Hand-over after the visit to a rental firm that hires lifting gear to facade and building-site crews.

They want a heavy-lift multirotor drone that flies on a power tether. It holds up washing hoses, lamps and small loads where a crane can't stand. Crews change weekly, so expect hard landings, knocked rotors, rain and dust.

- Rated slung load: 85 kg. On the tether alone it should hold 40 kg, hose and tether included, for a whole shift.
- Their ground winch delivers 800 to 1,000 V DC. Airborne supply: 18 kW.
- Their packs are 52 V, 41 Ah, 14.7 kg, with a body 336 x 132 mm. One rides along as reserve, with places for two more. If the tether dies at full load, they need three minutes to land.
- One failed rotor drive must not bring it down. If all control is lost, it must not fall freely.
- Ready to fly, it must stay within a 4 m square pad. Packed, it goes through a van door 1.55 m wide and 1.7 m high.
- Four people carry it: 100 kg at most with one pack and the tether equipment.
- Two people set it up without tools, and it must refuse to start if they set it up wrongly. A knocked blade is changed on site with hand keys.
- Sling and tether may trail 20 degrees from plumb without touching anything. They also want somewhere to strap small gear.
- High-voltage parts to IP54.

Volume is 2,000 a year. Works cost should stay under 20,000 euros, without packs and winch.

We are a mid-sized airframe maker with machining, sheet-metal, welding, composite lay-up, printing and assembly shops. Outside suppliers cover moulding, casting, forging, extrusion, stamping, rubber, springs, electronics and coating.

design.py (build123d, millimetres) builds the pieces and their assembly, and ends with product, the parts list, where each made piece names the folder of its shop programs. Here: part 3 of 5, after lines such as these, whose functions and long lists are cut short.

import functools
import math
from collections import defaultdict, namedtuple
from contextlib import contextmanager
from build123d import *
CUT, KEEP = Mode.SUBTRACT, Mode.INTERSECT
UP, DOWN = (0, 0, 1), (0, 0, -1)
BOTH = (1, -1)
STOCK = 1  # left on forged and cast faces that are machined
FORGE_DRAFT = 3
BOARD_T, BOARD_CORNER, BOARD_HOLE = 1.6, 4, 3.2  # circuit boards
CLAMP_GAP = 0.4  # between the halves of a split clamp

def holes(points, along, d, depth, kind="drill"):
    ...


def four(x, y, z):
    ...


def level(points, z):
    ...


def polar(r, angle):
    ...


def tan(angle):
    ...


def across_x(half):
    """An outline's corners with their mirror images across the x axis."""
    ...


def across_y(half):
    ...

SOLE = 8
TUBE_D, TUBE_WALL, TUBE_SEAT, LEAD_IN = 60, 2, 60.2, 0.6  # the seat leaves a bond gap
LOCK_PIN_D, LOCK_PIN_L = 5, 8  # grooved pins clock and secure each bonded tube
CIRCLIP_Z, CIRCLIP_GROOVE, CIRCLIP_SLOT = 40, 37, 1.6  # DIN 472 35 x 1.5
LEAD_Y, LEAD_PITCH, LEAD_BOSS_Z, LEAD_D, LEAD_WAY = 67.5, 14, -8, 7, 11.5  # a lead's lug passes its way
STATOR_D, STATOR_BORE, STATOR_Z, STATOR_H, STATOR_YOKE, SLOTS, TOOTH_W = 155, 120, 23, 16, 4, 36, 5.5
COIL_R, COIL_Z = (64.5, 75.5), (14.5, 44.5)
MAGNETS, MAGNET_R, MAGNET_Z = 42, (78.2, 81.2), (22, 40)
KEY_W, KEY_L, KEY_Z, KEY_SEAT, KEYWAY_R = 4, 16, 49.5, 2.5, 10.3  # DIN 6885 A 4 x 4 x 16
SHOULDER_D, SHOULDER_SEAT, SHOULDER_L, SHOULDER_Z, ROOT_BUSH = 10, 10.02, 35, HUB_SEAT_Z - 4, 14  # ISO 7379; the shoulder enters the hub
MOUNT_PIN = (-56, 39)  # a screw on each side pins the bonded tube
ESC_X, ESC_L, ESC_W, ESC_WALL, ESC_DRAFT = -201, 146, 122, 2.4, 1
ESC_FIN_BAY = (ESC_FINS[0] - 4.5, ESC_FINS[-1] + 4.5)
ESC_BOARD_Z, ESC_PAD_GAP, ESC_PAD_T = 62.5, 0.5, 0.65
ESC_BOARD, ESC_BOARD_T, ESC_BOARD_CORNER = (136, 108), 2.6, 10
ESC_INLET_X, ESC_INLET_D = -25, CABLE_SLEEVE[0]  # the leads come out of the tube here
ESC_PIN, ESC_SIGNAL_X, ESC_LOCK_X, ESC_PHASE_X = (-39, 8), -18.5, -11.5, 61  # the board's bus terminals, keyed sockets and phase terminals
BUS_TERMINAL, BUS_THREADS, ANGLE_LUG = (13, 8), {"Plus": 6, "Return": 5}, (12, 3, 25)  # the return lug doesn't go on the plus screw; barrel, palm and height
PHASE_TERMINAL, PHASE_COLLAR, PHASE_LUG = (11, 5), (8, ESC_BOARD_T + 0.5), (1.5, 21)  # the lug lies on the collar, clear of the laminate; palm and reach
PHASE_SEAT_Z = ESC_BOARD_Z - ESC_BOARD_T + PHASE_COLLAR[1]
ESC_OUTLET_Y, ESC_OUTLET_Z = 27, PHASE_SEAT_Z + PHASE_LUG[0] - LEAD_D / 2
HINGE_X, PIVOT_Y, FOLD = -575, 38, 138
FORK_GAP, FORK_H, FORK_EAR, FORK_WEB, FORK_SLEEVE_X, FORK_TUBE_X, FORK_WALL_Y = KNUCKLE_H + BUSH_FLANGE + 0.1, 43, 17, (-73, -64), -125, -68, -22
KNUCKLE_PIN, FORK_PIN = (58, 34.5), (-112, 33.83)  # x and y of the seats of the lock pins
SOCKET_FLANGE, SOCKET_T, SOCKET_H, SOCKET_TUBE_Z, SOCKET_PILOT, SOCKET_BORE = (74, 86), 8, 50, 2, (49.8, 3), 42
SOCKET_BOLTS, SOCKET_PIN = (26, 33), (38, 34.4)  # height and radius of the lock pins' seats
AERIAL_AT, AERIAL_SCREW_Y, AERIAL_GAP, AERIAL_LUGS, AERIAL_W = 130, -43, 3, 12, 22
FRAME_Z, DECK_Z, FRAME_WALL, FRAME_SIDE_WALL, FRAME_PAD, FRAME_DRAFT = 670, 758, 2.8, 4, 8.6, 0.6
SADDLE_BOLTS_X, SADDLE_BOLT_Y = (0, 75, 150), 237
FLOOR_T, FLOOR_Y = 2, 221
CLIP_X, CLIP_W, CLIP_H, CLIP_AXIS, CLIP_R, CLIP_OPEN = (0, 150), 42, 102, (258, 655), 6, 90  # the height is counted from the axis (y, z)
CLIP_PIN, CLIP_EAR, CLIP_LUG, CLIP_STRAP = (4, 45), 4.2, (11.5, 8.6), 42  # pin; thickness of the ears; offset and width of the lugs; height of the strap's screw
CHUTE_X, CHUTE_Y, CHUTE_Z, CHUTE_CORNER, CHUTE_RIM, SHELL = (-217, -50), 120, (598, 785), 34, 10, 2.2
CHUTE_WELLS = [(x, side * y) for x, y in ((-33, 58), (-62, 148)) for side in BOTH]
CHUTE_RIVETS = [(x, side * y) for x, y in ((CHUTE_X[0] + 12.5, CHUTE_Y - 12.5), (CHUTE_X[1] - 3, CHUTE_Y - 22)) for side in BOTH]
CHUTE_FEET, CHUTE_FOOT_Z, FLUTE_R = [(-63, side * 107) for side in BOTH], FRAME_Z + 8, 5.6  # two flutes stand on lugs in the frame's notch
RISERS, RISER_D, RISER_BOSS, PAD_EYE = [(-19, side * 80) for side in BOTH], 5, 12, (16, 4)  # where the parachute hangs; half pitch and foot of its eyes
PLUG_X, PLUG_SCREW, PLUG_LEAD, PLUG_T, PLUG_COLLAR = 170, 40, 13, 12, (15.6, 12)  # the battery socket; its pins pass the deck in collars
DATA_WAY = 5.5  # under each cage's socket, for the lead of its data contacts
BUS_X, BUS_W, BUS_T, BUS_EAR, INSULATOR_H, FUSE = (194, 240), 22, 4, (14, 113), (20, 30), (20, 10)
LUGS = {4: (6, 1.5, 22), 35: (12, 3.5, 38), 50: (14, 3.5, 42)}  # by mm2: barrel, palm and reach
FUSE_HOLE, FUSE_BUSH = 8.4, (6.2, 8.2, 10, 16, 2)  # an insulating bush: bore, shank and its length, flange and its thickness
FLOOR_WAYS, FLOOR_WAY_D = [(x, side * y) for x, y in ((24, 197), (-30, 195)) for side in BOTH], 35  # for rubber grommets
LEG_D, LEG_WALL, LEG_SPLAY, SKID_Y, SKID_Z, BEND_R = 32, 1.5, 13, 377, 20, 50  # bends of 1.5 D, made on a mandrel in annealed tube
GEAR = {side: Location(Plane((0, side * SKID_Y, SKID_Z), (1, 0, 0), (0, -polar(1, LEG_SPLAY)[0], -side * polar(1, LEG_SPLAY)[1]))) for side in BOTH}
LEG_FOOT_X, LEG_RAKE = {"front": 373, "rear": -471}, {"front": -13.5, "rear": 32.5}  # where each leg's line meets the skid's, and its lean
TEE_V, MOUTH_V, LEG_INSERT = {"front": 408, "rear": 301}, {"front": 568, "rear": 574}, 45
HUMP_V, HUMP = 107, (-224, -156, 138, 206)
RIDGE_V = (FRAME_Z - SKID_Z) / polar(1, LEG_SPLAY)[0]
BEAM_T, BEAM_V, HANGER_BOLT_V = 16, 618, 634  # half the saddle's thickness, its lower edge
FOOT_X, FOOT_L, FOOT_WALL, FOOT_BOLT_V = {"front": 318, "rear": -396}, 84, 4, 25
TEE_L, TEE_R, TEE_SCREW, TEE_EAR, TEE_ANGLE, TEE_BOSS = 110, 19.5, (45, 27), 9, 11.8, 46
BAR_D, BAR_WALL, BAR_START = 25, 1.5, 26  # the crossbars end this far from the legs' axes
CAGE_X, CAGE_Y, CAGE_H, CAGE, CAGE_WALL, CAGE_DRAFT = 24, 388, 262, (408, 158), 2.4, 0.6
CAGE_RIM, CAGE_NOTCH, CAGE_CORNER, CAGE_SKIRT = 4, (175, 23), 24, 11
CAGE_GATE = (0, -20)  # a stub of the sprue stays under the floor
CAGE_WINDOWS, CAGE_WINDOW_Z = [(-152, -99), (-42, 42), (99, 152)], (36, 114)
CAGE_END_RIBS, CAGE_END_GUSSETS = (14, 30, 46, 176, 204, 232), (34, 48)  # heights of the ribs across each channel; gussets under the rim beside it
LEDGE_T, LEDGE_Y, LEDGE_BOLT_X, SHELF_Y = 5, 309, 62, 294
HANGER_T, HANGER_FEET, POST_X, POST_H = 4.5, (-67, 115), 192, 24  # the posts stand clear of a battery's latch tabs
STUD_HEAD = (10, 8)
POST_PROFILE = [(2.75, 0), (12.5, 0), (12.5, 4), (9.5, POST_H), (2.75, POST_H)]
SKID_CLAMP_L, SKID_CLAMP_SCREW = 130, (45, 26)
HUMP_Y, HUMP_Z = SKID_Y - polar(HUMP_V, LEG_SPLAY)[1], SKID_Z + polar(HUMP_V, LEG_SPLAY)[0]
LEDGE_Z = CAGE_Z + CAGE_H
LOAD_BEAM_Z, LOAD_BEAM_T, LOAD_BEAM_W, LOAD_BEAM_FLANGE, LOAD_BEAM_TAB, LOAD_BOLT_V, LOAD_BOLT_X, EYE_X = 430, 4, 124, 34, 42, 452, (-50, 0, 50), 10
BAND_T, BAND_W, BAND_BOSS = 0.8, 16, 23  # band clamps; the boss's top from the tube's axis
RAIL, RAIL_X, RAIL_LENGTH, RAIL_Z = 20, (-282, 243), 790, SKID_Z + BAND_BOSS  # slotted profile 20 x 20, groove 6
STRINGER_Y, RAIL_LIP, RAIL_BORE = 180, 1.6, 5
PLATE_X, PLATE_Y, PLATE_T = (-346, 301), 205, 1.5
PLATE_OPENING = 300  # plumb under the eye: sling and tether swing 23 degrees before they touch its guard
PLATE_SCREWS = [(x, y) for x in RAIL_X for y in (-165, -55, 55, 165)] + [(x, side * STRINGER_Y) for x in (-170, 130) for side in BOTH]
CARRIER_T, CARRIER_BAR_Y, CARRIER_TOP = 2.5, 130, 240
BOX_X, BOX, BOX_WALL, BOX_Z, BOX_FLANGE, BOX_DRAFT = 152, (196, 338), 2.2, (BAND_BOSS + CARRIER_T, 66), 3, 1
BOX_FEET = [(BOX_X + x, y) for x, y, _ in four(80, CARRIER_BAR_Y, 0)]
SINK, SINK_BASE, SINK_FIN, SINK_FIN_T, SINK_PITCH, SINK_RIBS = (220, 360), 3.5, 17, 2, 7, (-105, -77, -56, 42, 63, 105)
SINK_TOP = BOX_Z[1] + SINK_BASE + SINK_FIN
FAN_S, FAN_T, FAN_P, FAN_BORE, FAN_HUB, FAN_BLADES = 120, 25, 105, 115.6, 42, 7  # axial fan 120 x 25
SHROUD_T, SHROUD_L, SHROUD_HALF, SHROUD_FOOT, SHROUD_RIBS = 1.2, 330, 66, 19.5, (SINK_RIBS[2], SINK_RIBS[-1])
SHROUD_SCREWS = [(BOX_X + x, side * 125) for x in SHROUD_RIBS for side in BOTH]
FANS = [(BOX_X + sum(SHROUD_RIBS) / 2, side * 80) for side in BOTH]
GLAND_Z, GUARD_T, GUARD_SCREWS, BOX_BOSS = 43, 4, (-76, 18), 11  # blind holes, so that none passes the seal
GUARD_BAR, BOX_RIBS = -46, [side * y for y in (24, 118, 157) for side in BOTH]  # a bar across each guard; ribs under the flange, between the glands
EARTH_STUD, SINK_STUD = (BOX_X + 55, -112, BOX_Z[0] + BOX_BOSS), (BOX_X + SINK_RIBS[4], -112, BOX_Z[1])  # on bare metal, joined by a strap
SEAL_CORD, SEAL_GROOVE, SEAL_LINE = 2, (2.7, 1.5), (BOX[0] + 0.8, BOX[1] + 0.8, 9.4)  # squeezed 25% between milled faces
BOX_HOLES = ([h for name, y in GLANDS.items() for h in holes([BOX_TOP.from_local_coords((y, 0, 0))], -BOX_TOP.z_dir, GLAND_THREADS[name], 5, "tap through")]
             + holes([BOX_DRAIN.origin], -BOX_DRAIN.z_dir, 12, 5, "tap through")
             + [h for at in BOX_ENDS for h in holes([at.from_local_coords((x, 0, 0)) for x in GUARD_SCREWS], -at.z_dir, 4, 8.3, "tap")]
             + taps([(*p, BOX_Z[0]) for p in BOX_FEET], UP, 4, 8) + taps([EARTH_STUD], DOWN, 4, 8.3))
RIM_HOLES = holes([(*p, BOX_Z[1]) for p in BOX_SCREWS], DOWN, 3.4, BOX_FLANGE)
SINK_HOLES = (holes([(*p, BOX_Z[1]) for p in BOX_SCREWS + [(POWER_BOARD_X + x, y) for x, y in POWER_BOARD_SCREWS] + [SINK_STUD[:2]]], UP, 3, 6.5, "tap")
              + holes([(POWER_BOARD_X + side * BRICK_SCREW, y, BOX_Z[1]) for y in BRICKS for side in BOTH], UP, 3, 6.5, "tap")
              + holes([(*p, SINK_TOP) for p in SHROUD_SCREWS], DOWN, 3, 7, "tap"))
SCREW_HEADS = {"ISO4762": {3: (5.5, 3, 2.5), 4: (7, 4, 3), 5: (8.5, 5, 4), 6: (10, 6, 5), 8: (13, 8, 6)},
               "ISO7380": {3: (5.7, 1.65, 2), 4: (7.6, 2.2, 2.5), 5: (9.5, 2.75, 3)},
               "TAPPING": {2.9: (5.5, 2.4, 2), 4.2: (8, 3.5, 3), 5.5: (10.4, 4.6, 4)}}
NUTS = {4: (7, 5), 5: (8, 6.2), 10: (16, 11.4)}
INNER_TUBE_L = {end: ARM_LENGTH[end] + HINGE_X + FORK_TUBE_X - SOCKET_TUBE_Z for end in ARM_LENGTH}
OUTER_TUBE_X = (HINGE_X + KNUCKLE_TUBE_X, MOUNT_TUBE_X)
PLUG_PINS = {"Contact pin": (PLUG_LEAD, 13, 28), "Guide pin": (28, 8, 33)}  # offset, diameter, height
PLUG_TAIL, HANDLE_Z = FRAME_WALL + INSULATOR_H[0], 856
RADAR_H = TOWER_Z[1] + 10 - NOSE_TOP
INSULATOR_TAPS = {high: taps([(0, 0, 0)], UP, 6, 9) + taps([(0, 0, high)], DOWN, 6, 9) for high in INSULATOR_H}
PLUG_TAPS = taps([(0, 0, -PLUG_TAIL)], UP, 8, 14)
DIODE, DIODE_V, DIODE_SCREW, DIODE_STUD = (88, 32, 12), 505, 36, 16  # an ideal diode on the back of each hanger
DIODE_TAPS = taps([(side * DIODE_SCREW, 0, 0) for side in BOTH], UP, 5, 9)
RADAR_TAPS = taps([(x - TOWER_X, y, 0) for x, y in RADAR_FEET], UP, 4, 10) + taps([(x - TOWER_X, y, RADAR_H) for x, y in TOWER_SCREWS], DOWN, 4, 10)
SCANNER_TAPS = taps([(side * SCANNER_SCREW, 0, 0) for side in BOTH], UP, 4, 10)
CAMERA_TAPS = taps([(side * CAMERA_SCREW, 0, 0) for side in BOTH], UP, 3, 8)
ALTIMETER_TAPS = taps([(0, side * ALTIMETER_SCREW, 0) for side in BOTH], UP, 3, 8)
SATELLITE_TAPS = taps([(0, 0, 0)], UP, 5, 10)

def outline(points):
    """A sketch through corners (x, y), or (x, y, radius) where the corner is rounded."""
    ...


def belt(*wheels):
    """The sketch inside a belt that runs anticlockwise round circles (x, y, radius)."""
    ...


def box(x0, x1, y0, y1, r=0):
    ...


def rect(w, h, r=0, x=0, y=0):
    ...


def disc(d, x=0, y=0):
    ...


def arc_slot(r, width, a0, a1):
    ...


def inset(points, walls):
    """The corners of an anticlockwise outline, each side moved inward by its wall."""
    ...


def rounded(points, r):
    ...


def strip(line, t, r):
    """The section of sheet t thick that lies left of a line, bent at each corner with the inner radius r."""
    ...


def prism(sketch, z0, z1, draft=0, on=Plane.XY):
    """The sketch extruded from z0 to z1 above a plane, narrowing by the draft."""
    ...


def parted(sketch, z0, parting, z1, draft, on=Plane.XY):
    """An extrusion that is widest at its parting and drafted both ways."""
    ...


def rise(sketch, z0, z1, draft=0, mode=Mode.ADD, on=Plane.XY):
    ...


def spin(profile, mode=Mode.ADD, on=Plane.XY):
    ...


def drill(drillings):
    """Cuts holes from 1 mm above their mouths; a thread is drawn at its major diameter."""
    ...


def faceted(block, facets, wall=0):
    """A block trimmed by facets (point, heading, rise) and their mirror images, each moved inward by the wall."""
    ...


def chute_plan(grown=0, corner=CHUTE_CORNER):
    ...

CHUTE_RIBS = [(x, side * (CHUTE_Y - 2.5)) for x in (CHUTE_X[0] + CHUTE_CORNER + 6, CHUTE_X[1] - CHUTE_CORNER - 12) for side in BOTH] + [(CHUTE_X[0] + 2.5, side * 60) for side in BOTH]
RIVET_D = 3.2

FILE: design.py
def chute_flutes(grown=0):
    """The room of two channels down the front corners; a screw goes through the floor of each."""
    r = FLUTE_R + grown
    return [prism(belt((x, y, r), (x - 12, y - math.copysign(12, y), r)), CHUTE_Z[1], CHUTE_FOOT_Z + SHELL - grown, 0.7) for x, y in CHUTE_FEET]


def make_parachute_box():
    """Stands in the frame's rear notch on two flutes; four ribbed wells under its rim hold its top to the deck."""
    foot, rim = CHUTE_Z
    with BuildPart() as chute:
        rise(chute_plan(), rim, foot, 0.7)
        rise(chute_plan(CHUTE_RIM - 1, CHUTE_CORNER - 8), rim, rim - 3, 3)
        for x, y in CHUTE_WELLS:
            rise(belt((x, y, 8.5), (min(x, CHUTE_X[1]) - 20, y * 0.8, 10)), rim, rim - 3, 3)
            rise(belt((x, y, 1.2), (min(x, CHUTE_X[1]) - 28, y * 0.76, 1.2)), rim, DECK_Z + 3, 0.7)
            rise(disc(14.6, x, y), rim, DECK_Z, 2)
            rise(disc(10.4, x, y), rim, DECK_Z + SHELL, 2, CUT)
        for x, y in CHUTE_RIBS:
            rise(rect(9, 9, 2, x, y), rim - 1, foot + 12, 0.7)
        drill(holes([(*p, rim) for p in CHUTE_RIVETS], DOWN, RIVET_D, 3))
        add(chute_flutes(SHELL))
        rise(chute_plan(-SHELL), rim, foot + SHELL, 0.7, CUT)
        add(chute_flutes(), mode=CUT)
        drill(holes(level(CHUTE_WELLS, DECK_Z + SHELL) + level(CHUTE_FEET, CHUTE_FOOT_Z + SHELL), DOWN, 4.5, SHELL)
              + holes([(CHUTE_X[1] - 22, 0, foot + SHELL)], DOWN, 10, SHELL))
    return chute.part


def lid_body(wall=0):
    rim = CHUTE_Z[1]
    return faceted(prism(chute_plan(-wall), rim, rim + 24 - wall, 4), [((CHUTE_X[0], 0, rim + 15), 180, 82)], wall)


def riser_notches():
    return [prism(rect(30, RISER_D + 1.5, 0, CHUTE_X[1], y), CHUTE_Z[1], CHUTE_Z[1] + RISER_D + 0.5, 3) for _, y in RISERS]


def make_parachute_lid():
    """The gas generator pulls its four nylon rivets, 60 N each, and throws it off."""
    rim = CHUTE_Z[1]
    with BuildPart() as lid:
        add(lid_body())
        fillet(lid.edges().filter_by(lambda e: e.bounding_box().min.Z > rim + 10), 2.5)
        rise(chute_plan(CHUTE_RIM - 1, CHUTE_CORNER - 8), rim, rim + 2.5, 3)
        with Locations(*CHUTE_RIBS):
            rise(rect(12, 9, 2), rim, rim + 11, 4)
        add([lid_body(SHELL), *riser_notches()], mode=CUT)
        rise(rect(96, 190, 16, CHUTE_X[1] - 62), rim + 24, rim + 23.2, 30, CUT)
        drill(holes([(*p, rim + 2.5) for p in CHUTE_RIVETS], DOWN, RIVET_D + 0.2, 2.5))
    return lid.part


# ---------------------------------------------------------------- landing gear

def leg_at(end, v):
    """A frame on a leg's axis at the height v of the gear's plane; z runs up the leg."""
    sin, cos = polar(1, LEG_RAKE[end])[::-1]
    return Plane((LEG_FOOT_X[end] + v * tan(LEG_RAKE[end]), v, 0), (0, 0, 1), (sin, cos, 0))


def in_gear(y, z):
    """Height and outward offset, in the gear's plane, of a point y from the centre line at the height z."""
    return tuple((GEAR[-1].inverse() * Pos(0, -y, z)).position)[1:]


def skid_line():
    ends = {end: tuple(leg_at(end, TEE_V[end]).offset(-0.5).origin)[:2] for end in TEE_V}
    return [ends["rear"], (LEG_FOOT_X["rear"], 0), (HUMP[0], 0), (HUMP[1], HUMP_V), (HUMP[2], HUMP_V), (HUMP[3], 0), (LEG_FOOT_X["front"], 0), ends["front"]]


def make_skid_loop():
    """One bent tube: both lower legs, the runners, and the hump that carries the cage."""
    with BuildPart() as loop:
        with BuildLine() as path:
            FilletPolyline(*skid_line(), radius=BEND_R)
        with BuildSketch(Plane(path.line @ 0, z_dir=path.line % 0)):
            Circle(LEG_D / 2)
            Circle(LEG_D / 2 - LEG_WALL, mode=CUT)
        sweep(path=path.line)
    return loop.part


def tube(d, wall, length, drillings=()):
    with BuildPart() as cut_tube:
        rise(disc(d), 0, length)
        rise(disc(d - 2 * wall), 0, length, mode=CUT)
        if drillings:
            drill(drillings)
    return cut_tube.part


LEG_BOLT = 16  # the cross bolt, up from the socket's mouth
LEG_LENGTH = {end: round((MOUTH_V[end] - TEE_V[end]) / polar(1, LEG_RAKE[end])[0] + LEG_INSERT - 0.5, 1) for end in TEE_V}
LEG_HOLES = {end: holes([(LEG_D / 2, 0, LEG_LENGTH[end] - LEG_INSERT + LEG_BOLT)], (-1, 0, 0), 5.5, LEG_D) for end in TEE_V}
BAR_LENGTH = {end: round(2 * (SKID_Y - polar(TEE_V[end], LEG_SPLAY)[1] - BAR_START), 1) for end in TEE_V}


def make_leg(end):
    return tube(LEG_D, LEG_WALL, LEG_LENGTH[end], LEG_HOLES[end])


def make_crossbar(end):
    return tube(BAR_D, BAR_WALL, BAR_LENGTH[end])


SOCKET_R = 20.5
SADDLE_HOLES = (
    [h for end in MOUTH_V for at in [leg_at(end, MOUTH_V[end])] for h in holes([at.offset(-2).origin], at.z_dir, LEG_D + 0.5, LEG_INSERT + 2, "point")
     + holes([at.from_local_coords((SOCKET_R, 0, LEG_BOLT))], DOWN, 5.5, 2 * SOCKET_R)]
    + holes([(x, *in_gear(SADDLE_BOLT_Y, FRAME_Z)) for x in SADDLE_BOLTS_X], (0, *polar(-1, LEG_SPLAY)), 6, 14, "tap")
    + holes([(x, HANGER_BOLT_V, -BEAM_T) for x in SADDLE_BOLTS_X], UP, 6, 14, "tap")
    + [h for x in CLIP_X for h in holes([(x + sum(CLIP_LUG) - 4, *in_gear(*CLIP_AXIS))], (-1, 0, 0), CLIP_PIN[0], 2 * sum(CLIP_LUG) - 8)])


def saddle_pockets():
    return [prism(box(x0, x1, BEAM_V + 5, RIDGE_V - 9, 7), -BEAM_T, BEAM_T - 5, 5) for x0, x1 in ((-56, -7), (7, 68), (82, 143), (157, 220))]


def make_leg_saddle_right(raw=False):
    """Forged beam under the frame's side with a socket for each leg. Its top is a ridge, whose outer slope lies level."""
    top, drop = RIDGE_V, BEAM_T * tan(LEG_SPLAY)
    side_view = [(-60, top + 2, 8), (232, top + 2, 12), (246, 596, 6), (212, 590, 6), (200, BEAM_V, 16), (-44, BEAM_V, 16), (-72, 588, 6), (-101, 606, 6)]
    with BuildPart() as saddle:
        add(parted(outline(side_view), -BEAM_T, 0, BEAM_T, FORGE_DRAFT))
        rise(outline([(top, 0), (top - drop * 2, 2 * BEAM_T), (top + 20, 2 * BEAM_T), (top + 20, -2 * BEAM_T), (top - drop * 2, -2 * BEAM_T)]), -150, 300, mode=CUT, on=Plane.YZ)
        for end in MOUTH_V:
            spin([(0, -1.5), (22.5, 0, 1.5), (22.5, 7, 1.5), (SOCKET_R, 9), (SOCKET_R, 46, 10), (13, 66), (0, 68)], on=leg_at(end, MOUTH_V[end]))
        add(saddle_pockets(), mode=CUT)
        v, out = in_gear(*CLIP_AXIS)
        lug = prism(outline([(BEAM_V + 2, BEAM_T - 1), (BEAM_V + 3, BEAM_T + 8, 3), (v - 9, BEAM_T + 8, 2), (v - 5, out + 5, 4), (v + 4.5, out + 5, 4), (v + 7, BEAM_T - 1)]), -99, 299, on=Plane.YZ)
        add([lug & prism(rect(CLIP_LUG[1] + 1, 60, 0, x + side * (CLIP_LUG[0] - 0.5), v), BEAM_T - 1, out + 6, FORGE_DRAFT) for x in CLIP_X for side in BOTH])
        if not raw:
            drill(SADDLE_HOLES)
    return saddle.part


def make_leg_saddle_left(raw=False):
    return mirror(make_leg_saddle_right(raw), Plane.XY)


def tee_shell(ear):
    """Half a sleeve with four ears; x runs up the leg, z away from the split."""
    x, y = TEE_SCREW
    with BuildPart() as half:
        spin(across_x([(0, TEE_L), (TEE_R + 2.5, TEE_L), (TEE_R + 2.5, x - 8), (TEE_R, x - 10)])[::-1], on=Plane.YZ)
        rise(rect(TEE_L, 80), CLAMP_GAP / 2, 30, FORGE_DRAFT, KEEP)
        for side in BOTH:
            rise(belt((side * x, y, 7), (side * x, -y, 7)), CLAMP_GAP / 2, ear, 5)
    return half.part


TEE_AXIS = Vector(polar(1, TEE_ANGLE)[1], 0, polar(1, TEE_ANGLE)[0])
TEE_HOLES = (holes([TEE_AXIS * (TEE_BOSS + 4)], -TEE_AXIS, BAR_D + 0.5, TEE_BOSS + 4.5 - BAR_START, "point")
             + holes(four(*TEE_SCREW, CLAMP_GAP / 2), UP, 5, TEE_EAR, "tap through"))


def make_leg_tee(raw=False):
    """Forged inner half of the sleeve that joins an upper leg to the skid loop; it takes the crossbar."""
    with BuildPart() as tee:
        add(tee_shell(TEE_EAR))
        rise(belt((13, 0, 18.8), (1, 0, 18.8)), 3, TEE_BOSS, FORGE_DRAFT)
        add(prism(rect(86, 8, 3, 3), 12, TEE_BOSS, FORGE_DRAFT)
            & prism(outline([(-42, 12), (48, 12), (48, 17), (14, TEE_BOSS - 4), (0, TEE_BOSS - 4), (-42, 17)]), -9, 9, on=Plane.XZ))
        rise(disc(LEG_D), -TEE_L, TEE_L, mode=CUT, on=Plane.YZ)
        if not raw:
            drill(TEE_HOLES)
    return tee.part


def make_tee_cap():
    with BuildPart() as cap:
        add(tee_shell(5))
        rise(disc(LEG_D), -TEE_L, TEE_L, mode=CUT, on=Plane.YZ)
        with Locations(*four(*TEE_SCREW, 0)):
            rise(disc(5.8), 5, 0, 2, CUT)
    return cap.part


def foot_mark():
    """What each side slide forms: the bolt's hole and an oval dimple."""
    r = LEG_D / 2
    return [prism(disc(5.8, 0, FOOT_BOLT_V), r + 6, r - 1, 1), prism(belt((12, 8, 4.5), (-12, 8, 4.5)), r + FOOT_WALL, r + 2.4, 20)]


def make_foot():
    """A trough on a ribbed, level sole. It slides up over the runner at its bend; one bolt draws its cheeks in."""
    r, half = LEG_D / 2, FOOT_L / 2
    cheek, sole = r + FOOT_WALL, (SKID_Z + SOLE) / polar(1, LEG_SPLAY)[0]
    with BuildPart() as foot:
        corners = [(-sole - z * tan(LEG_SPLAY), z, 2.5) for z in (cheek - 0.5, 0.5 - cheek)]
        rise(outline([(0, -cheek), (0, cheek), *corners]), -half, half, on=Plane.YZ)
        with BuildPart(mode=CUT):
            with Locations(*[(x, 0) for x in range(-32, 33, 16)]):
                rise(rect(13.4, 2 * r + 1.4, 2), sole + 6, 0, 0.8, on=Plane.XZ)
            rise(disc(2 * r + 7), -half, half, mode=CUT, on=Plane.YZ)
        rise(rect(FOOT_L, 2 * cheek), 0, 50, 0.6, on=Plane((0, 0, 0), (1, 0, 0), (0, 1, 0)))
        rise(outline(across_y([(half - 0.8, -sole - 6), (half, 0), (half - 0.5, 6), (9, FOOT_BOLT_V + 12, 10)])), -30, 30, mode=KEEP)
        rise(disc(LEG_D), -half, half, mode=CUT, on=Plane.YZ)
        rise(outline([(0, -r), (60, -r - 0.6), (60, r + 0.6), (0, r)]), -half, half, mode=CUT, on=Plane.YZ)
        add(foot_mark() + [s.mirror(Plane.XY) for s in foot_mark()], mode=CUT)
    return foot.part


HANGER_BACK = -BEAM_T - HANGER_T
HANGER_OUTLINE = [(-22, 650, 5), (-31, 603, 5), (-84, 521, 5), (-84, 380), (132, 380), (132, 447, 5), (181, 527, 5), (180, 650, 5)]
HANGER_WINDOWS = [[(-58, 534, 3), (80, 534, 2), (-22, 584, 6)], [(-12, 587, 2), (104, 532, 7), (146, 587, 4)]]
HANGER_LEDGE_HOLES = [(CAGE_X + side * x, d, kind) for x, d, kind in ((LEDGE_BOLT_X, 5.5, "drill"), (PLUG_SCREW, 4, "tap through"), (PLUG_LEAD, 16, "drill"))
                      for side in BOTH] + [(CAGE_X, DATA_WAY, "drill")]
HANGER_SPARES, HANGER_BOSS = [(CAGE_X + side * x, v) for x, v in ((36, 470), (56, 469), (73, 466)) for side in BOTH], 2
HANGER_HOLES = ([h for x, d, kind in HANGER_LEDGE_HOLES for h in holes([(x, *in_gear(SHELF_Y, LEDGE_Z + LEDGE_T))], (0, *polar(-1, LEG_SPLAY)), d, LEDGE_T, kind)]
                + holes([(*p, HANGER_BOSS - BEAM_T) for p in HANGER_SPARES], DOWN, 4, HANGER_T + HANGER_BOSS, "tap through"))


def under_ledge():
    """All that lies below the cage's rim, in the gear's plane."""
    return prism(outline([in_gear(y, z) for y, z in ((0, LEDGE_Z), (600, LEDGE_Z), (600, 200), (0, 200))]), -300, 400, on=Plane.YZ)


def hanger_foot(wall=0):
    """A wedge between the plate and the ledge, or the pocket behind it."""
    side_view = outline([in_gear(y - 1.3 * wall, z) for y, z in ((230, 446 - wall), (280, 446 - wall), (LEDGE_Y - 2, LEDGE_Z + LEDGE_T + 4), (LEDGE_Y - 2, 380), (230, 380))])
    return [prism(side_view, -200, 300, on=Plane.YZ) & prism(rect(31 - 2 * wall, 140, 0, x, 410), HANGER_BACK, 40, 1.5) for x in HANGER_FEET]


def make_cage_hanger_right(raw=False):
    """Die-cast truss between the saddle and the cage; its ledge carries the battery socket."""
    with BuildPart() as hanger:
        rise(outline(HANGER_OUTLINE), HANGER_BACK, -BEAM_T, 3)
        rise(box(-29, 178, 606, 613, 2), -BEAM_T - 1, -BEAM_T + 10, 3)
        with BuildPart():
            rise(outline([in_gear(y, z) for y, z in ((240, LEDGE_Z), (LEDGE_Y, LEDGE_Z), (LEDGE_Y, LEDGE_Z + LEDGE_T), (240, LEDGE_Z + LEDGE_T))]), -100, 150, on=Plane.YZ)
            rise(box(-83.5, 131.5, 300, 500), HANGER_BACK, 40, 1.5, KEEP)
        add(hanger_foot())
        add(hanger_foot(3), mode=CUT)
        add(under_ledge(), mode=CUT)
        for window in HANGER_WINDOWS:
            rise(outline(window), -BEAM_T, HANGER_BACK, 5, CUT)
        rise(outline([(160, 578, 4), (126, 526, 4), (128, 474, 2), (163, 528, 4)]), -BEAM_T, -BEAM_T - 2, 15, CUT)
        rise(box(-22, 70, 462, 514, 4), -BEAM_T, -BEAM_T - 2, 15, CUT)
        with Locations(*HANGER_SPARES):
            rise(disc(10.6), -BEAM_T - 2.5, HANGER_BOSS - BEAM_T, 10)
        for d, points in ((6.9, [(x, HANGER_BOLT_V) for x in SADDLE_BOLTS_X]), (5.3, [(x, v) for x in (-72, -48, 88, 112) for v in (487, 512)]),
                          (5.8, [(CAGE_X + x, LOAD_BOLT_V) for x in LOAD_BOLT_X] + [(CAGE_X + side * DIODE_SCREW, DIODE_V) for side in BOTH])):
            with Locations(*points):
                rise(disc(d), -BEAM_T, HANGER_BACK, 2, CUT)
        if not raw:
            drill(HANGER_HOLES)
    return hanger.part


def make_cage_hanger_left(raw=False):
    return mirror(make_cage_hanger_right(raw), Plane.XY)


def cage_body(wall=0):
    """The cage's tub: the origin is under its floor, -y is outboard. Each end has a channel, which guides a battery."""
    (x, y), (nx, ny), c = (CAGE[0] / 2, CAGE[1] / 2), CAGE_NOTCH, CAGE_CORNER
    quarter = [(nx, ny), (x, ny), (x, y - c), (x - c, y)]
    plan = across_x(quarter + [(-px, py) for px, py in quarter[::-1]])
    return prism(outline(rounded(inset(plan, wall), 3)), CAGE_H, wall, CAGE_DRAFT)


def cage_skirt(wall=0):
    """The room of the skirt that hides the skid's hump on the outboard side, or with a wall the room behind it."""
    lean, c = CAGE_H * tan(CAGE_DRAFT), CAGE_CORNER
    x, y = CAGE[0] / 2, CAGE[1] / 2
    plan = outline(rounded(inset(across_y([(x - c, -y), (x, c - y), (x, y)]), lean + wall), 3))
    return prism(plan, 0, -CAGE_SKIRT, -CAGE_DRAFT if wall else CAGE_DRAFT)


def cage_face(side):
    """A long side of the tub: x along it, y up, z outward from the wall."""
    return Plane((0, side * (CAGE[1] / 2 - CAGE_H * tan(CAGE_DRAFT)), 0), (-side, 0, 0), (0, side, -tan(CAGE_DRAFT)))


CAGE_BOSSES = [(x, CAGE_Y - HUMP_Y + y) for x, y, _ in four(*SKID_CLAMP_SCREW, 0)]


def make_battery_cage():
    """Moulded tub with a flanged rim, framed panels and three windows in each long side."""
    (x, y), under = (CAGE[0] / 2, CAGE[1] / 2), CAGE_H - CAGE_RIM
    with BuildPart() as cage:
        add(cage_body())
        add(cage_skirt().cut(cage_skirt(CAGE_WALL)) & prism(box(-x, x, -y, CAGE_CORNER - y - 3), 0, -CAGE_SKIRT, 3))
        rise(disc(6.4, *CAGE_GATE), 0, -CAGE_SKIRT, 1)
        rise(box(-x - 18, x + 18, -y - 12, y + 28, 22), CAGE_H, under, 3)
        outboard = cage_face(-1)
        with BuildPart():
            rise(box(-x + CAGE_CORNER + 3, x - CAGE_CORNER - 3, 3, under - 12), -1, 2.4, 20, on=outboard)
            rise(box(-164, 164, 158, 212, 8), 2.4, 0, 35, CUT, outboard)
            rise(box(-165, 165, 24, 124, 8), 2.4, 0, 35, CUT, outboard)
            for x0 in (-113, -73, 73, 113):
                rise(rect(1.4, 32, 0, x0, 231), 2.4, 1.9, 30, CUT, outboard)
        rise(box(-172, 172, 128, 158), 1, 3.3, 40, on=outboard)
        for rib in (-82, -60, 60, 82):
            rise(rect(6, 98, 0, rib, 74), -1, 2.2, 20, on=outboard)
        with BuildPart():
            with Locations(*[Pos(g, 0, 0) for g in range(-165, 166, 30)]):
                rise(rect(2.2, 24, y=under), y - 2, y + 12, 1, on=Plane.XZ)
            rise(outline([(-y - 11, under + 1), (-y - 11, under), (-y + 1, under - 11), (-y + 1, under + 1)]), -200, 200, mode=KEEP, on=Plane.YZ)
        for side in BOTH:
            with Locations(*[(0, 0, z) for z in CAGE_END_RIBS]):
                rise(rect(2 * CAGE_NOTCH[1] + 6, 2.4), side * (CAGE_NOTCH[0] - 3.5), side * (CAGE_NOTCH[0] + 8), 1, on=Plane.YZ)
            with BuildPart():
                with Locations(*[(side * (x + 6), hand * g) for g in CAGE_END_GUSSETS for hand in BOTH]):
                    rise(rect(16, 2.4), under + 1, under - 13, 1)
                rise(outline([(side * u, z) for u, z in ((x - 1.5, under + 1), (x + 13, under + 1), (x + 13, under), (x - 1.5, under - 12))]), -100, 100, mode=KEEP, on=Plane.XZ)
            seat, edge = side * (POST_X + 6), side * (x + 19)  # beyond the post's seat, the rim has draft for the end's slide
            rise(outline([(seat, under), (edge, under), (edge, under + 0.5)]), -CAGE_NOTCH[1] - 3, CAGE_NOTCH[1] + 3, mode=CUT, on=Plane.XZ)
        add(cage_body(CAGE_WALL), mode=CUT)
        for side in BOTH:
            for x0, x1 in CAGE_WINDOWS:
                rise(box(x0, x1, *CAGE_WINDOW_Z, 5), 0.2, -CAGE_WALL - 0.5, 5, CUT, cage_face(side))
            rise(rect(30, 100, 4, y=110), side * CAGE_NOTCH[0], side * (CAGE_NOTCH[0] - 6), 3, CUT, Plane.YZ)
        with Locations(*CAGE_BOSSES):
            rise(disc(8.4), 1, 12, 2)
            rise(disc(3.3), 0, 12, 0.5, CUT)
        shelf = CAGE_Y - SHELF_Y
        for d, points in ((5.6, [(side * POST_X, 0) for side in BOTH] + [(side * LEDGE_BOLT_X, shelf) for side in BOTH]),
                          (16, [(side * PLUG_LEAD, shelf) for side in BOTH]), (DATA_WAY, [(0, shelf)])):
            with Locations(*points):
                rise(disc(d), CAGE_H, under, 1, CUT)
    return cage.part


def skid_clamp_room(grown=0):
    r = LEG_D / 2 + grown
    return prism(outline([(-r - 0.3, r + 2), (-r, 0), (r, 0), (r + 0.3, r + 2)]), -100, 100, on=Plane.YZ).fuse(prism(disc(2 * r), -100, 100, on=Plane.YZ))


def make_skid_clamp():
    """Strap under the skid's hump, screwed to the cage's floor; the origin is on the tube's axis."""
    r, top = LEG_D / 2, LEG_D / 2 - CLAMP_GAP
    with BuildPart() as clamp:
        rise(disc(LEG_D + 6), -100, 100, on=Plane.YZ)
        rise(outline([(-r - 3.3, top), (-r - 3, 0), (r + 3, 0), (r + 3.3, top)]), -100, 100, on=Plane.YZ)
        rise(rect(200, 80), top, top - 3.5)
        rise(rect(SKID_CLAMP_L, 2 * SKID_CLAMP_SCREW[1] + 14, 6), top, -r - 4, 1, KEEP)
        add(skid_clamp_room(), mode=CUT)
        with Locations(*four(*SKID_CLAMP_SCREW, 0)):
            rise(disc(4.7), top - 3.5, top, 1, CUT)
    return clamp.part


def make_guide_post():
    """Leads a battery into its cage, and carries it."""
    with BuildPart() as post:
        spin(POST_PROFILE)
    return post.part


def load_beam_line():
    """The load beam's underside seen from the front: a web and two tabs that lie on the hangers."""
    foot = SKID_Y - (LOAD_BEAM_Z - SKID_Z) * tan(LEG_SPLAY) + HANGER_BACK / polar(1, LEG_SPLAY)[0]
    rise_z, lean = polar(LOAD_BEAM_TAB, LEG_SPLAY)
    return [(lean - foot, LOAD_BEAM_Z + rise_z), (-foot, LOAD_BEAM_Z), (foot, LOAD_BEAM_Z), (foot - lean, LOAD_BEAM_Z + rise_z)]


COUPLING_AT = (CAGE_X + 40, -116)
LOAD_BEAM_CUTS = [(10.5, EYE_X, 0), (20.5, *COUPLING_AT)] + [(d, CAGE_X, side * y) for d, y in ((70, 75), (56, 150), (56, 216)) for side in BOTH]
LOAD_BEAM_FLANGE_L, DOUBLER_T, EYE_SHANK = 498, 8, 30


def make_load_beam():
    """Channel between the hangers; the tether and a slung load hang from its eye."""
    t, half, top = LOAD_BEAM_T, LOAD_BEAM_W / 2, LOAD_BEAM_Z + LOAD_BEAM_T
    x0, x1 = CAGE_X - half - 2 * t, CAGE_X + half + 2 * t
    with BuildPart() as beam:
        rise(strip(load_beam_line(), t, t), CAGE_X - half + t, CAGE_X + half - t, on=Plane.YZ)
        rise(strip([(x1, top - LOAD_BEAM_FLANGE), (x1, top), (x0, top), (x0, top - LOAD_BEAM_FLANGE)], t, t), -LOAD_BEAM_FLANGE_L / 2, LOAD_BEAM_FLANGE_L / 2, on=Plane.XZ)
        for d, x, y in LOAD_BEAM_CUTS:
            rise(disc(d, x, y), LOAD_BEAM_Z, top, mode=CUT)
        for side in BOTH:
            at = Plane(GEAR[side])
            drill(holes([at.from_local_coords((CAGE_X + x, LOAD_BOLT_V, -side * HANGER_BACK)) for x in LOAD_BOLT_X], at.z_dir * side, 5.5, t))
    return beam.part


def doubler_blank():
    x0, x1 = CAGE_X - LOAD_BEAM_W / 2, CAGE_X + LOAD_BEAM_W / 2
    return outline(across_x([(x1, 12, 5), (EYE_X, 28, 30), (x0, 16, 5)])).cut(disc(10.5, EYE_X)).face()


def make_eye_doubler():
    """Under the eye's nut; it takes the load across the web to the beam's flanges."""
    with BuildPart() as doubler:
        rise(doubler_blank(), 0, DOUBLER_T)
    return doubler.part


# ---------------------------------------------------------------- equipment plate

def rail_section():
    """Outline of the slotted profile, about its axis."""
    h = RAIL / 2
    side = [(h - 1, -h), (h, 1 - h), (h, -3.1), (h - RAIL_LIP, -3.1), (h - RAIL_LIP, -5.8), (6.9, -5.8), (3.9, -2.8), (3.9, 2.8), (6.9, 5.8), (h - RAIL_LIP, 5.8), (h - RAIL_LIP, 3.1), (h, 3.1)]
    return [turn for k in range(4) for x, y in side for turn in [((x, y), (-y, x), (-x, -y), (y, -x))[k]]]


def make_rail(length, drillings=()):
    """Lies along y, on z = 0."""
    with BuildPart() as rail:
        rise(outline(rail_section()).cut(disc(RAIL_BORE)).face(), -length / 2, length / 2, on=Plane((0, 0, RAIL / 2), (0, 0, 1), (0, 1, 0)))
        if drillings:
            drill(drillings)
    return rail.part


def plate_blank():
    return box(*PLATE_X, -PLATE_Y, PLATE_Y, 10).cut(disc(PLATE_OPENING, EYE_X), *[disc(5.5, *p) for p in PLATE_SCREWS]).face()


def make_equipment_plate():
    with BuildPart() as plate:
        rise(plate_blank(), 0, PLATE_T)
    return plate.part


# ---------------------------------------------------------------- converter

def rear_leg_y(up):
    """How far the rear legs stand from the centre line, at a distance up their common plane from the crossbar."""
    slope = math.hypot(tan(LEG_RAKE["rear"]), polar(1, LEG_SPLAY)[0])
    return SKID_Y - polar(TEE_V["rear"] + up / slope, LEG_SPLAY)[1]


CARRIER_SCREWS = [(0, side * CARRIER_BAR_Y) for side in BOTH] + [(CARRIER_TOP, side * rear_leg_y(CARRIER_TOP)) for side in BOTH]


def carrier_blank():
    """A bar across the rear legs with two straps down to the crossbar."""
    y, reach, (x0, x1) = CARRIER_BAR_Y, CARRIER_SCREWS[2][1] + 12, (CARRIER_TOP - 22, CARRIER_TOP + 12)
    half = [(x1, reach, 8), (x0 + 8, reach, 8), (x0, y + 14, 8), (-12, y + 14, 8), (-12, y - 14, 8), (x0, y - 14, 8)]
    return outline(across_x(half)).cut(*[disc(5.5, *p) for p in CARRIER_SCREWS], *[disc(4.5, *p) for p in BOX_FEET]).face()


def make_converter_carrier():
    with BuildPart() as carrier:
        rise(carrier_blank(), BAND_BOSS, BOX_Z[0])
    return carrier.part


def box_room(grown=0):
    (l, w), wall = BOX, BOX_WALL - grown
    top = BOX_X + l / 2 - wall
    low = BOX_X - l / 2 + wall
    half = [(top, 32, 2), (top - 2.8, 38, 2), (top - 2.8, w / 2 - wall, 5), (low, w / 2 - wall, 7), (low, 16, 2), (low + 2.8, 10, 2)]
    return prism(outline(across_x(half)), BOX_Z[1], BOX_Z[0] + wall, BOX_DRAFT)


def seal_line(grown=0):
    length, width, corner = SEAL_LINE
    return rect(length + 2 * grown, width + 2 * grown, corner + grown, BOX_X)

def make_converter_case(raw=False):
    """Die-cast tray; the heat sink is its lid, on a round cord. The rim is faced, and the cord's groove is milled in the same set-up."""
    (floor, rim), (width, depth) = BOX_Z, SEAL_GROOVE
    with BuildPart() as case:
        rise(rect(*BOX, 9, BOX_X), rim, floor, BOX_DRAFT)
        fillet(case.edges().group_by(Axis.Z)[0], 3)
        rise(rect(*SINK, 6, BOX_X), rim, rim - BOX_FLANGE, BOX_DRAFT)
        with BuildPart():
            with Locations(*[(BOX_X + BOX[0] / 2, y) for y in BOX_RIBS]):
                rise(box(-2, 11, -1.6, 1.6), rim - 1, floor + 5, BOX_DRAFT)
            rise(outline([(BOX_X + BOX[0] / 2 + x, z) for x, z in ((-3, rim), (11, rim), (11, rim - BOX_FLANGE), (3, floor + 5), (-3, floor + 5))]), -200, 200, mode=KEEP, on=Plane.XZ)
        add(box_room(), mode=CUT)
        with Locations(*BOX_FEET, EARTH_STUD[:2]):
            rise(disc(9.6), floor + 1, floor + BOX_BOSS, 3)
        with Locations(*[(BOX_X + x, side * (BOX[1] / 2 - BOX_BOSS / 2 - 1.2)) for x in GUARD_SCREWS for side in BOTH]):
            rise(rect(9, BOX_BOSS - 0.6), floor + 1.5, GLAND_Z + 5, BOX_DRAFT)
        if raw:
            extrude(case.faces().sort_by(Axis.Z)[-1], STOCK, taper=BOX_DRAFT)
        else:
            rise(seal_line(width / 2).cut(seal_line(-width / 2)).face(), rim, rim - depth, mode=CUT)
            drill(RIM_HOLES + BOX_HOLES)
    return case.part


def sink_section(stock=0):
    """Outline of the extrusion (x, z): thin fins, and thick ribs where screws go in. Its underside is milled flat for the seal and the modules."""
    foot, root = BOX_Z[1] - stock, BOX_Z[1] + SINK_BASE
    points = [(BOX_X + SINK[0] / 2, root), (BOX_X + SINK[0] / 2, foot), (BOX_X - SINK[0] / 2, foot), (BOX_X - SINK[0] / 2, root)]
    for k in range(-15, 16):
        x = BOX_X + k * SINK_PITCH
        half = 2.7 if k * SINK_PITCH in SINK_RIBS else SINK_FIN_T / 2
        points += [(x - half, root), (x - half, SINK_TOP), (x + half, SINK_TOP), (x + half, root)]
    return points


def make_heat_sink():
    with BuildPart() as sink:
        rise(outline(sink_section()), -SINK[1] / 2, SINK[1] / 2, on=Plane.XZ)
        drill(SINK_HOLES)
    return sink.part


def shroud_line():
    x, top = FANS[0][0], SINK_TOP + FAN_T + 0.5
    return [(x - SHROUD_HALF - SHROUD_FOOT, SINK_TOP), (x - SHROUD_HALF + SHROUD_T, SINK_TOP), (x - SHROUD_HALF + SHROUD_T, top),
            (x + SHROUD_HALF - SHROUD_T, top), (x + SHROUD_HALF - SHROUD_T, SINK_TOP), (x + SHROUD_HALF + SHROUD_FOOT, SINK_TOP)]


def shroud_cuts():
    """Finger guards and screw holes in the shroud's top, about its middle."""
    return [Pos(0, y) * cut for _, y in FANS for cut in [arc_slot(r, 7, a + 300 / r, a + 90 - 300 / r) for r in (23.5, 33.5, 43.5, 53.5) for a in range(0, 360, 90)]
            + [disc(5.8, x, v) for x, v, _ in four(FAN_P / 2, FAN_P / 2, 0)]]


def make_fan_shroud():
    top = shroud_line()[2][1]
    with BuildPart() as shroud:
        rise(strip(shroud_line(), SHROUD_T, SHROUD_T), -SHROUD_L / 2, SHROUD_L / 2, on=Plane.XZ)
        add([prism(cut, top, top + SHROUD_T, on=Plane((FANS[0][0], 0, 0))) for cut in shroud_cuts()], mode=CUT)
        drill(holes([(*p, SINK_TOP + SHROUD_T) for p in SHROUD_SCREWS], DOWN, 3.4, SHROUD_T))
    return shroud.part


def guard_blank():
    """A frame with a cross bar on each end of the case."""
    x0, x1 = GUARD_SCREWS
    return (outline([(x0 - 13, -17, 4), (x1 + 13, -17, 4), (x1 + 6, 17, 6), (x0 - 6, 17, 6)])
            .cut(box(x0 + 7, GUARD_BAR - 2.5, -12.5, 12.5, 3), box(GUARD_BAR + 2.5, x1 - 7, -12.5, 12.5, 3), *[disc(4.5, x) for x in GUARD_SCREWS]).face())


def make_end_guard():
    with BuildPart() as guard:
        rise(guard_blank(), 0, GUARD_T)
    return guard.part


# ---------------------------------------------------------------- circuit boards

def make_board(size, screws, drillings=(), thickness=BOARD_T, corner=BOARD_CORNER):
    with BuildPart() as board:
        rise(rect(*size, corner), 0, thickness)
        drill(holes([(*p, thickness) for p in screws], DOWN, BOARD_HOLE, thickness) + list(drillings))
    return board.part


# ---------------------------------------------------------------- bought parts

def hexagon(flats):
    return outline([polar(flats / math.sqrt(3), a) for a in range(0, 360, 60)])


def make_screw(standard, d, length):
    head, high, key = SCREW_HEADS[standard][d]
    crown = [(head / 2, 0.9 * high), (head / 2 - 0.1 * high, high)] if standard == "ISO4762" else [(head / 2, 0.3 * high), (0.4 * head, 0.75 * high), (0.28 * head, high)]
    with BuildPart() as screw:
        spin([(0, -length), (0.4 * d, -length), (d / 2, 0.1 * d - length), (d / 2, 0), (head / 2, 0), *crown, (0, high)])
        rise(hexagon(key), high, 0.45 * high, mode=CUT)
    return screw.part


def make_nut(d):
    flats, high = NUTS[d]
    with BuildPart() as nut:
        rise(hexagon(flats), 0, 0.75 * high)
        rise(disc(0.94 * flats), 0, high, 3)
        rise(disc(d), 0, high, mode=CUT)
    return nut.part


def make_ring(bore, d, high):
    """A washer, or one ring of a ball bearing."""
    return tube(d, (d - bore) / 2, high)


def make_revolved(*profile):
    with BuildPart() as part:
        spin(list(profile))
    return part.part


def make_disc_spring(d, bore, t, free):
    """Drawn unloaded, with the middle of its height at the origin."""
    return make_revolved((d / 2, -free / 2), (d / 2, t - free / 2), (bore / 2, free / 2), (bore / 2, free / 2 - t))


def make_grommet():
    r, lip, high = FLOOR_WAY_D / 2, 3.5, 2.2
    half = [(r - lip, FLOOR_T / 2 + high), (r + lip, FLOOR_T / 2 + high, 1), (r + lip, FLOOR_T / 2), (r, FLOOR_T / 2)]
    return make_revolved(*across_x(half))


def make_sleeve(d, length):
    """Lines a hole in an arm's tube, the frame or the floor; soft putty seals it round the leads."""
    r, wall, flange = d / 2, 2.5, 1.5
    return make_revolved((r - wall, -length), (r, -length), (r, 0), (r + 3, 0), (r + 3, flange), (r - wall, flange))


def make_case_seal():
    """Drawn unloaded, on the floor of its groove."""
    path = Pos(0, 0, BOX_Z[1] - SEAL_GROOVE[1] + SEAL_CORD / 2) * seal_line().outer_wire()
    with BuildPart() as seal:
        with BuildSketch(Plane(path @ 0, z_dir=path % 0)):
            Circle(SEAL_CORD / 2)
        sweep(path=path)
    return seal.part


def make_clinch_nut(d, shank, head, high):
    return make_revolved((d / 2, -0.9), (shank / 2, -0.9), (shank / 2, 0), (head / 2, 0), (head / 2, high), (d / 2, high))


def make_pad_eye():
    """Closed eye on an oval foot; a riser is spliced through it."""
    pitch, foot = PAD_EYE
    with BuildPart() as eye:
        add(Solid.make_torus(7.5, 2.8, Plane((0, 0, foot + 1), (1, 0, 0), (0, 1, 0))))
        rise(rect(40, 20), foot - 1, -10, mode=CUT)
        rise(belt((pitch, 0, 6.5), (-pitch, 0, 6.5)), 0, foot)
        drill(holes([(side * pitch, 0, foot) for side in BOTH], DOWN, 6.6, foot))
    return eye.part


def make_push_rivet():
    r = RIVET_D / 2 + 0.02
    return make_revolved((0, -8), (r - 0.5, -8), (r, -7), (r, 0), (3.2, 0), (2.6, 1.4), (0, 1.6))


def make_stow_strap():
    """Folded up in its clip; the origin is at its eyelet."""
    with BuildPart() as strap:
        rise(box(-12.5, 12.5, -7, 12, 3), 0, 1.5)
        rise(box(-12.5, 12.5, 8, 54, 3), -9, 14)
        rise(disc(4.4), 0, 1.5, mode=CUT)
    return strap.part


def make_lug(size, hole):
    """Tubular cable lug: the palm lies on z = 0 and the barrel runs along x."""
    barrel, palm, reach = LUGS[size]
    with BuildPart() as lug:
        rise(belt((0, 0, max(hole / 2 + 3.8, 0.6 * barrel)), (12, 0, barrel / 2 - 1)), 0, palm)
        rise(disc(barrel, 0, barrel / 2), 11, reach, on=Plane.YZ)
        rise(disc(0.72 * barrel, 0, barrel / 2), 14, reach, mode=CUT, on=Plane.YZ)
        rise(disc(hole), 0, palm, mode=CUT)
    return lug.part


def make_angle_lug(d):
    """Its barrel stands square on the palm, in the controller's sleeve."""
    (barrel, palm, high), x = ANGLE_LUG, ESC_INLET_X - ESC_PIN[0]
    with BuildPart() as lug:
        rise(belt((0, 0, barrel / 2), (x, 0, barrel / 2)), 0, palm)
        rise(disc(barrel, x), palm, high)
        rise(disc(0.72 * barrel, x), 2 * palm, high, mode=CUT)
        rise(disc(d + 0.4), 0, palm, mode=CUT)
    return lug.part


def make_phase_lug():
    """Its barrel hangs past the board's edge and ends in the grommet."""
    (palm, reach), axis, neck = PHASE_LUG, ESC_OUTLET_Z - PHASE_SEAT_Z, ESC_BOARD[0] / 2 + 0.5 - ESC_PHASE_X
    with BuildPart() as lug:
        rise(belt((0, 0, 4.3), (neck, 0, 2.6)), 0, palm)
        rise(disc(LEAD_D - 0.1, 0, axis), neck, reach, on=Plane.YZ)
        rise(disc(0.78 * LEAD_D, 0, axis), neck + 3, reach, mode=CUT, on=Plane.YZ)
        rise(disc(5.3), 0, palm, mode=CUT)
    return lug.part


def make_bus_terminal(d):
    """Its legs aren't drawn"""
    side, high = BUS_TERMINAL
    with BuildPart() as terminal:
        rise(rect(side, side, 1), 0, high)
        rise(disc(d), 0, high, mode=CUT)
    return terminal.part


def make_phase_terminal():
    (body, deep), (collar, high) = PHASE_TERMINAL, PHASE_COLLAR
    return make_revolved((2.5, -deep), (body / 2, -deep), (body / 2, 0), (collar / 2, 0), (collar / 2, high), (2.5, high))


def make_cube_fuse():
    """Lies between a bar and a lug. Its bore is ceramic, and only its two faces are metal."""
    with BuildPart() as fuse:
        rise(rect(FUSE[0], FUSE[0], 3), 0, FUSE[1])
        rise(disc(FUSE_HOLE), 0, FUSE[1], mode=CUT)
    return fuse.part


def make_fuse_bush():
    """Keeps the live screw and its washer off the lug, so that all the current passes the fuse."""
    bore, d, length, flange, t = FUSE_BUSH
    return make_revolved((bore / 2, -length), (d / 2, -length), (d / 2, 0), (flange / 2, 0), (flange / 2, t), (bore / 2, t))


def make_ideal_diode():
    with BuildPart() as diode:
        rise(rect(*DIODE[:2], 3), 0, DIODE[2])
        with Locations(*[(side * DIODE_STUD, 0) for side in BOTH]):
            rise(hexagon(10), DIODE[2], DIODE[2] + 8)
        drill(DIODE_TAPS)
    return diode.part


def make_edge_guard():
    """Round the opening of the equipment plate."""
    r = PLATE_OPENING / 2
    half = [(r - 4, 4, 3.5), (r + 7, 2.6, 1), (r + 7, PLATE_T / 2), (r, PLATE_T / 2)]
    return make_revolved(*across_x(half))


def make_latch_stud():
    """Holds a guide post; a battery's catch grips it under its head."""
    with BuildPart() as stud:
        spin([(0, -35), (2, -35), (2.5, -34.5), (2.5, 0), (5.5, 0), (5.5, 1.5), (3, 1.5), (3, 4), (STUD_HEAD[0] / 2, 4), (STUD_HEAD[0] / 2, STUD_HEAD[1], 2.5), (0, STUD_HEAD[1])])
        rise(hexagon(3), STUD_HEAD[1], STUD_HEAD[1] - 2.5, mode=CUT)
    return stud.part


def make_circlip():
    with BuildPart() as circlip:
        rise(disc(CIRCLIP_GROOVE), 0, 1.5)
        rise(disc(CIRCLIP_GROOVE - 5.4, 0, -0.7), 0, 1.5, mode=CUT)
        rise(rect(6.8, 20, y=-15), 0, 1.5, mode=CUT)
    return circlip.part


def make_key():
    with BuildPart() as key:
        rise(belt(*[(side * (KEY_L - KEY_W) / 2, 0, KEY_W / 2) for side in BOTH]), 0, KEY_W)
        chamfer(key.edges().filter_by(Plane.XY), 0.2)
    return key.part


def make_shoulder_screw():
    with BuildPart() as screw:
        r = SHOULDER_D / 2
        spin([(0, -13), (3.3, -13), (4, -12.3), (4, -2.8), (3.1, -2.8), (3.1, 0), (r, 0), (r, SHOULDER_L), (8, SHOULDER_L), (8, SHOULDER_L + 6.4), (7.4, SHOULDER_L + 7), (0, SHOULDER_L + 7)])
        rise(hexagon(5), SHOULDER_L + 7, SHOULDER_L + 2.8, mode=CUT)
    return screw.part


def make_stator_core():
    with BuildPart() as core:
        rise(disc(STATOR_BORE + 2 * STATOR_YOKE), STATOR_Z, STATOR_Z + STATOR_H)
        rise(disc(STATOR_BORE), STATOR_Z, STATOR_Z + STATOR_H, mode=CUT)
        with PolarLocations(0, SLOTS):
            tooth = [(STATOR_D / 2 - 0.15, 4.8), (COIL_R[1] + 0.7, 4.8), (COIL_R[1], TOOTH_W / 2), (STATOR_BORE / 2 + 2, TOOTH_W / 2)]
            rise(outline(across_x(tooth)), STATOR_Z, STATOR_Z + STATOR_H)
    return core.part


def make_winding():
    with BuildPart() as winding:
        with PolarLocations(0, SLOTS):
            rise(box(-5.8, 5.8, *COIL_Z, 5), *COIL_R, on=Plane.YZ)
        with PolarLocations(0, SLOTS):
            rise(box(COIL_R[0], COIL_R[1], -TOOTH_W / 2, TOOTH_W / 2), STATOR_Z, STATOR_Z + STATOR_H, mode=CUT)
    return winding.part


def make_magnets():
    with BuildPart() as magnets:
        spin([(r, z) for r, z in zip(MAGNET_R + MAGNET_R[::-1], sorted(2 * MAGNET_Z))])
        with PolarLocations(0, MAGNETS):
            rise(box(MAGNET_R[0] - 1, MAGNET_R[1] - 0.9, -0.6, 0.6), *MAGNET_Z, mode=CUT)
    return magnets.part


def make_outer_tube():
    """Lies along x as on the arm, with the hole for the controller's leads toward +z."""
    with BuildPart() as outer:
        rise(disc(TUBE_D), *OUTER_TUBE_X, on=Plane.YZ)
        rise(disc(TUBE_D - 2 * TUBE_WALL), *OUTER_TUBE_X, mode=CUT, on=Plane.YZ)
        rise(disc(ESC_INLET_D, ESC_X + ESC_INLET_X), 0, TUBE_D, mode=CUT)
        with Locations((MOUNT_PIN[0], 0), (HINGE_X + KNUCKLE_PIN[0], 0)):
            rise(disc(LOCK_PIN_D + 0.2), -TUBE_D, TUBE_D, mode=CUT)
    return outer.part


def make_inner_tube(end):
    pins = (SOCKET_PIN[0] - SOCKET_TUBE_Z, INNER_TUBE_L[end] + FORK_PIN[0] - FORK_TUBE_X)
    return tube(TUBE_D, TUBE_WALL, INNER_TUBE_L[end], holes([(TUBE_D / 2, 0, z) for z in pins], (-1, 0, 0), LOCK_PIN_D + 0.2, TUBE_D))


def make_lock_pin():
    """Drawn across the ridges of its grooves."""
    r = LOCK_PIN_D / 2 + 0.03
    return make_revolved((0, -LOCK_PIN_L), (r - 0.5, -LOCK_PIN_L), (r, 1 - LOCK_PIN_L), (r, 0), (4.4, 0), (3.4, 2), (1.6, 3), (0, 3))


def make_cylinder(d, length):
    """A magnet or a sensor."""
    return make_revolved((0, 0), (d / 2, 0), (d / 2, length - 0.4), (d / 2 - 0.4, length), (0, length))


def make_thermal_pad():
    """Drawn unloaded; the board's screws squeeze it against the case."""
    with BuildPart() as pad:
        rise(box(*ESC_FIN_BAY, -48, 48), ESC_BOARD_Z, ESC_BOARD_Z + ESC_PAD_T)
    return pad.part


def make_rod_aerial():
    """Hangs from the cross hole at its origin."""
    with BuildPart() as aerial:
        spin([(0, -92), (4.4, -92, 3), (5, -9.5), (0, -9.5)])
        rise(rect(AERIAL_GAP - 0.1, 9), -10, 7)
        rise(disc(4.5), -6, 6, mode=CUT, on=Plane.YZ)
    return aerial.part


def make_standoff(high):
    with BuildPart() as standoff:
        rise(Rot(0, 0, 30) * hexagon(5.5), 0, high)
        spin([(0, -6), (1.2, -6), (1.5, -5.7), (1.5, -0.75), (1.2, -0.75), (1.2, 0), (0, 0)])
        rise(disc(3), high, high - 6, mode=CUT)
    return standoff.part


def make_insulator(high):
    with BuildPart() as insulator:
        rise(hexagon(19), 0, high)
        drill(INSULATOR_TAPS[high])
    return insulator.part


def make_radar():
    """Scanning radar between a foot and a head plate."""
    with BuildPart() as radar:
        spin([(0, 0), (50, 0), (50, 22), (42, 26), (42, RADAR_H - 16), (52, RADAR_H - 12), (52, RADAR_H), (0, RADAR_H)])
        drill(RADAR_TAPS)
    return radar.part


def make_scanner():
    with BuildPart() as scanner:
        rise(rect(64, 64, 6), 0, 24, 3)
        with Locations(*[(x, side * 28) for x in range(-20, 21, 5) for side in BOTH]):
            rise(rect(2.4, 10), 24, 6, mode=CUT)
        spin([(0, 20), (21, 20), (21, 48, 20), (0, 48)])
        drill(SCANNER_TAPS)
    return scanner.part


def make_lockout_switch():
    """Rotary switch that stays as it is turned; a wall on each side guards its knob. It has the scanner's screws."""
    with BuildPart() as switch:
        rise(rect(64, 44, 5), 0, 16)
        with Locations(*[(side * 29, 0) for side in BOTH]):
            rise(rect(5, 32, 1.5), 15, 38, 1)
        rise(disc(28), 15, 20)
        rise(rect(7, 26, 2), 19, 34)
        drill(SCANNER_TAPS)
    return switch.part


def make_camera():
    with BuildPart() as camera:
        rise(rect(44, 30, 5), 0, 14, 8)
        spin([(0, 10), (8, 10), (8, 18), (6, 18), (6, 17), (0, 17)])
        drill(CAMERA_TAPS)
    return camera.part


def make_altimeter():
    with BuildPart() as altimeter:
        rise(rect(54, 84, 8), 0, 14, 12)
        drill(ALTIMETER_TAPS)
    return altimeter.part


def make_satellite_aerial():
    with BuildPart() as aerial:
        spin([(0, 0), (23, 0), (22, 32, 2), (0, 32)])
        drill(SATELLITE_TAPS)
    return aerial.part


def make_module(size):
    """A cased unit with a ribbed top and two ears."""
    length, width, high = size
    with BuildPart() as module:
        rise(rect(length, width, 4), 0, high)
        rise(rect(12, width + 20, 4), 0, 3)
        with Locations(*[(x, 0) for x in range(-20, 21, 8)]):
            rise(rect(4, width), high, high - 3, mode=CUT)
        drill(holes([(0, side * (width / 2 + 5), 3) for side in BOTH], DOWN, 3.4, 3))
    return module.part


def make_parachute_pack():
    with BuildPart() as pack:
        rise(chute_plan(-SHELL - 0.3), CHUTE_Z[1], CHUTE_Z[0] + SHELL, 0.7)
        add(lid_body(SHELL + 0.1))
    return pack.part


def make_socket_body():
    """Battery socket; y runs along the row of pins."""
    with BuildPart() as body:
        rise(rect(26, 2 * PLUG_SCREW + 12, 3), 0, PLUG_T)
        rise(disc(7), PLUG_T, PLUG_T + 12)
        with Locations(*[(0, side * PLUG_LEAD) for side in BOTH]):
            rise(disc(PLUG_COLLAR[0]), 0, -PLUG_COLLAR[1])
        drill(holes([(0, side * PLUG_SCREW, PLUG_T) for side in BOTH], DOWN, 4.5, PLUG_T))
        for offset, d, _ in PLUG_PINS.values():
            with Locations(*[(0, side * offset) for side in BOTH]):
                rise(disc(d), PLUG_T, -PLUG_COLLAR[1], mode=CUT)
                rise(disc(d + 2), 4, 7, mode=CUT)
    return body.part


def make_socket_pin(name):
    _, d, high = PLUG_PINS[name]
    r, top, foot = d / 2, PLUG_T + high, -PLUG_TAIL if name == "Contact pin" else 0
    with BuildPart() as pin:
        spin([(0, foot), (r, foot), (r, 4), (r + 1, 4), (r + 1, 7), (r, 7), (r, top - 5), (r - 1.5, top - 4), (r - 2.5, top), (0, top)])
        if foot:
            drill(PLUG_TAPS)
    return pin.part
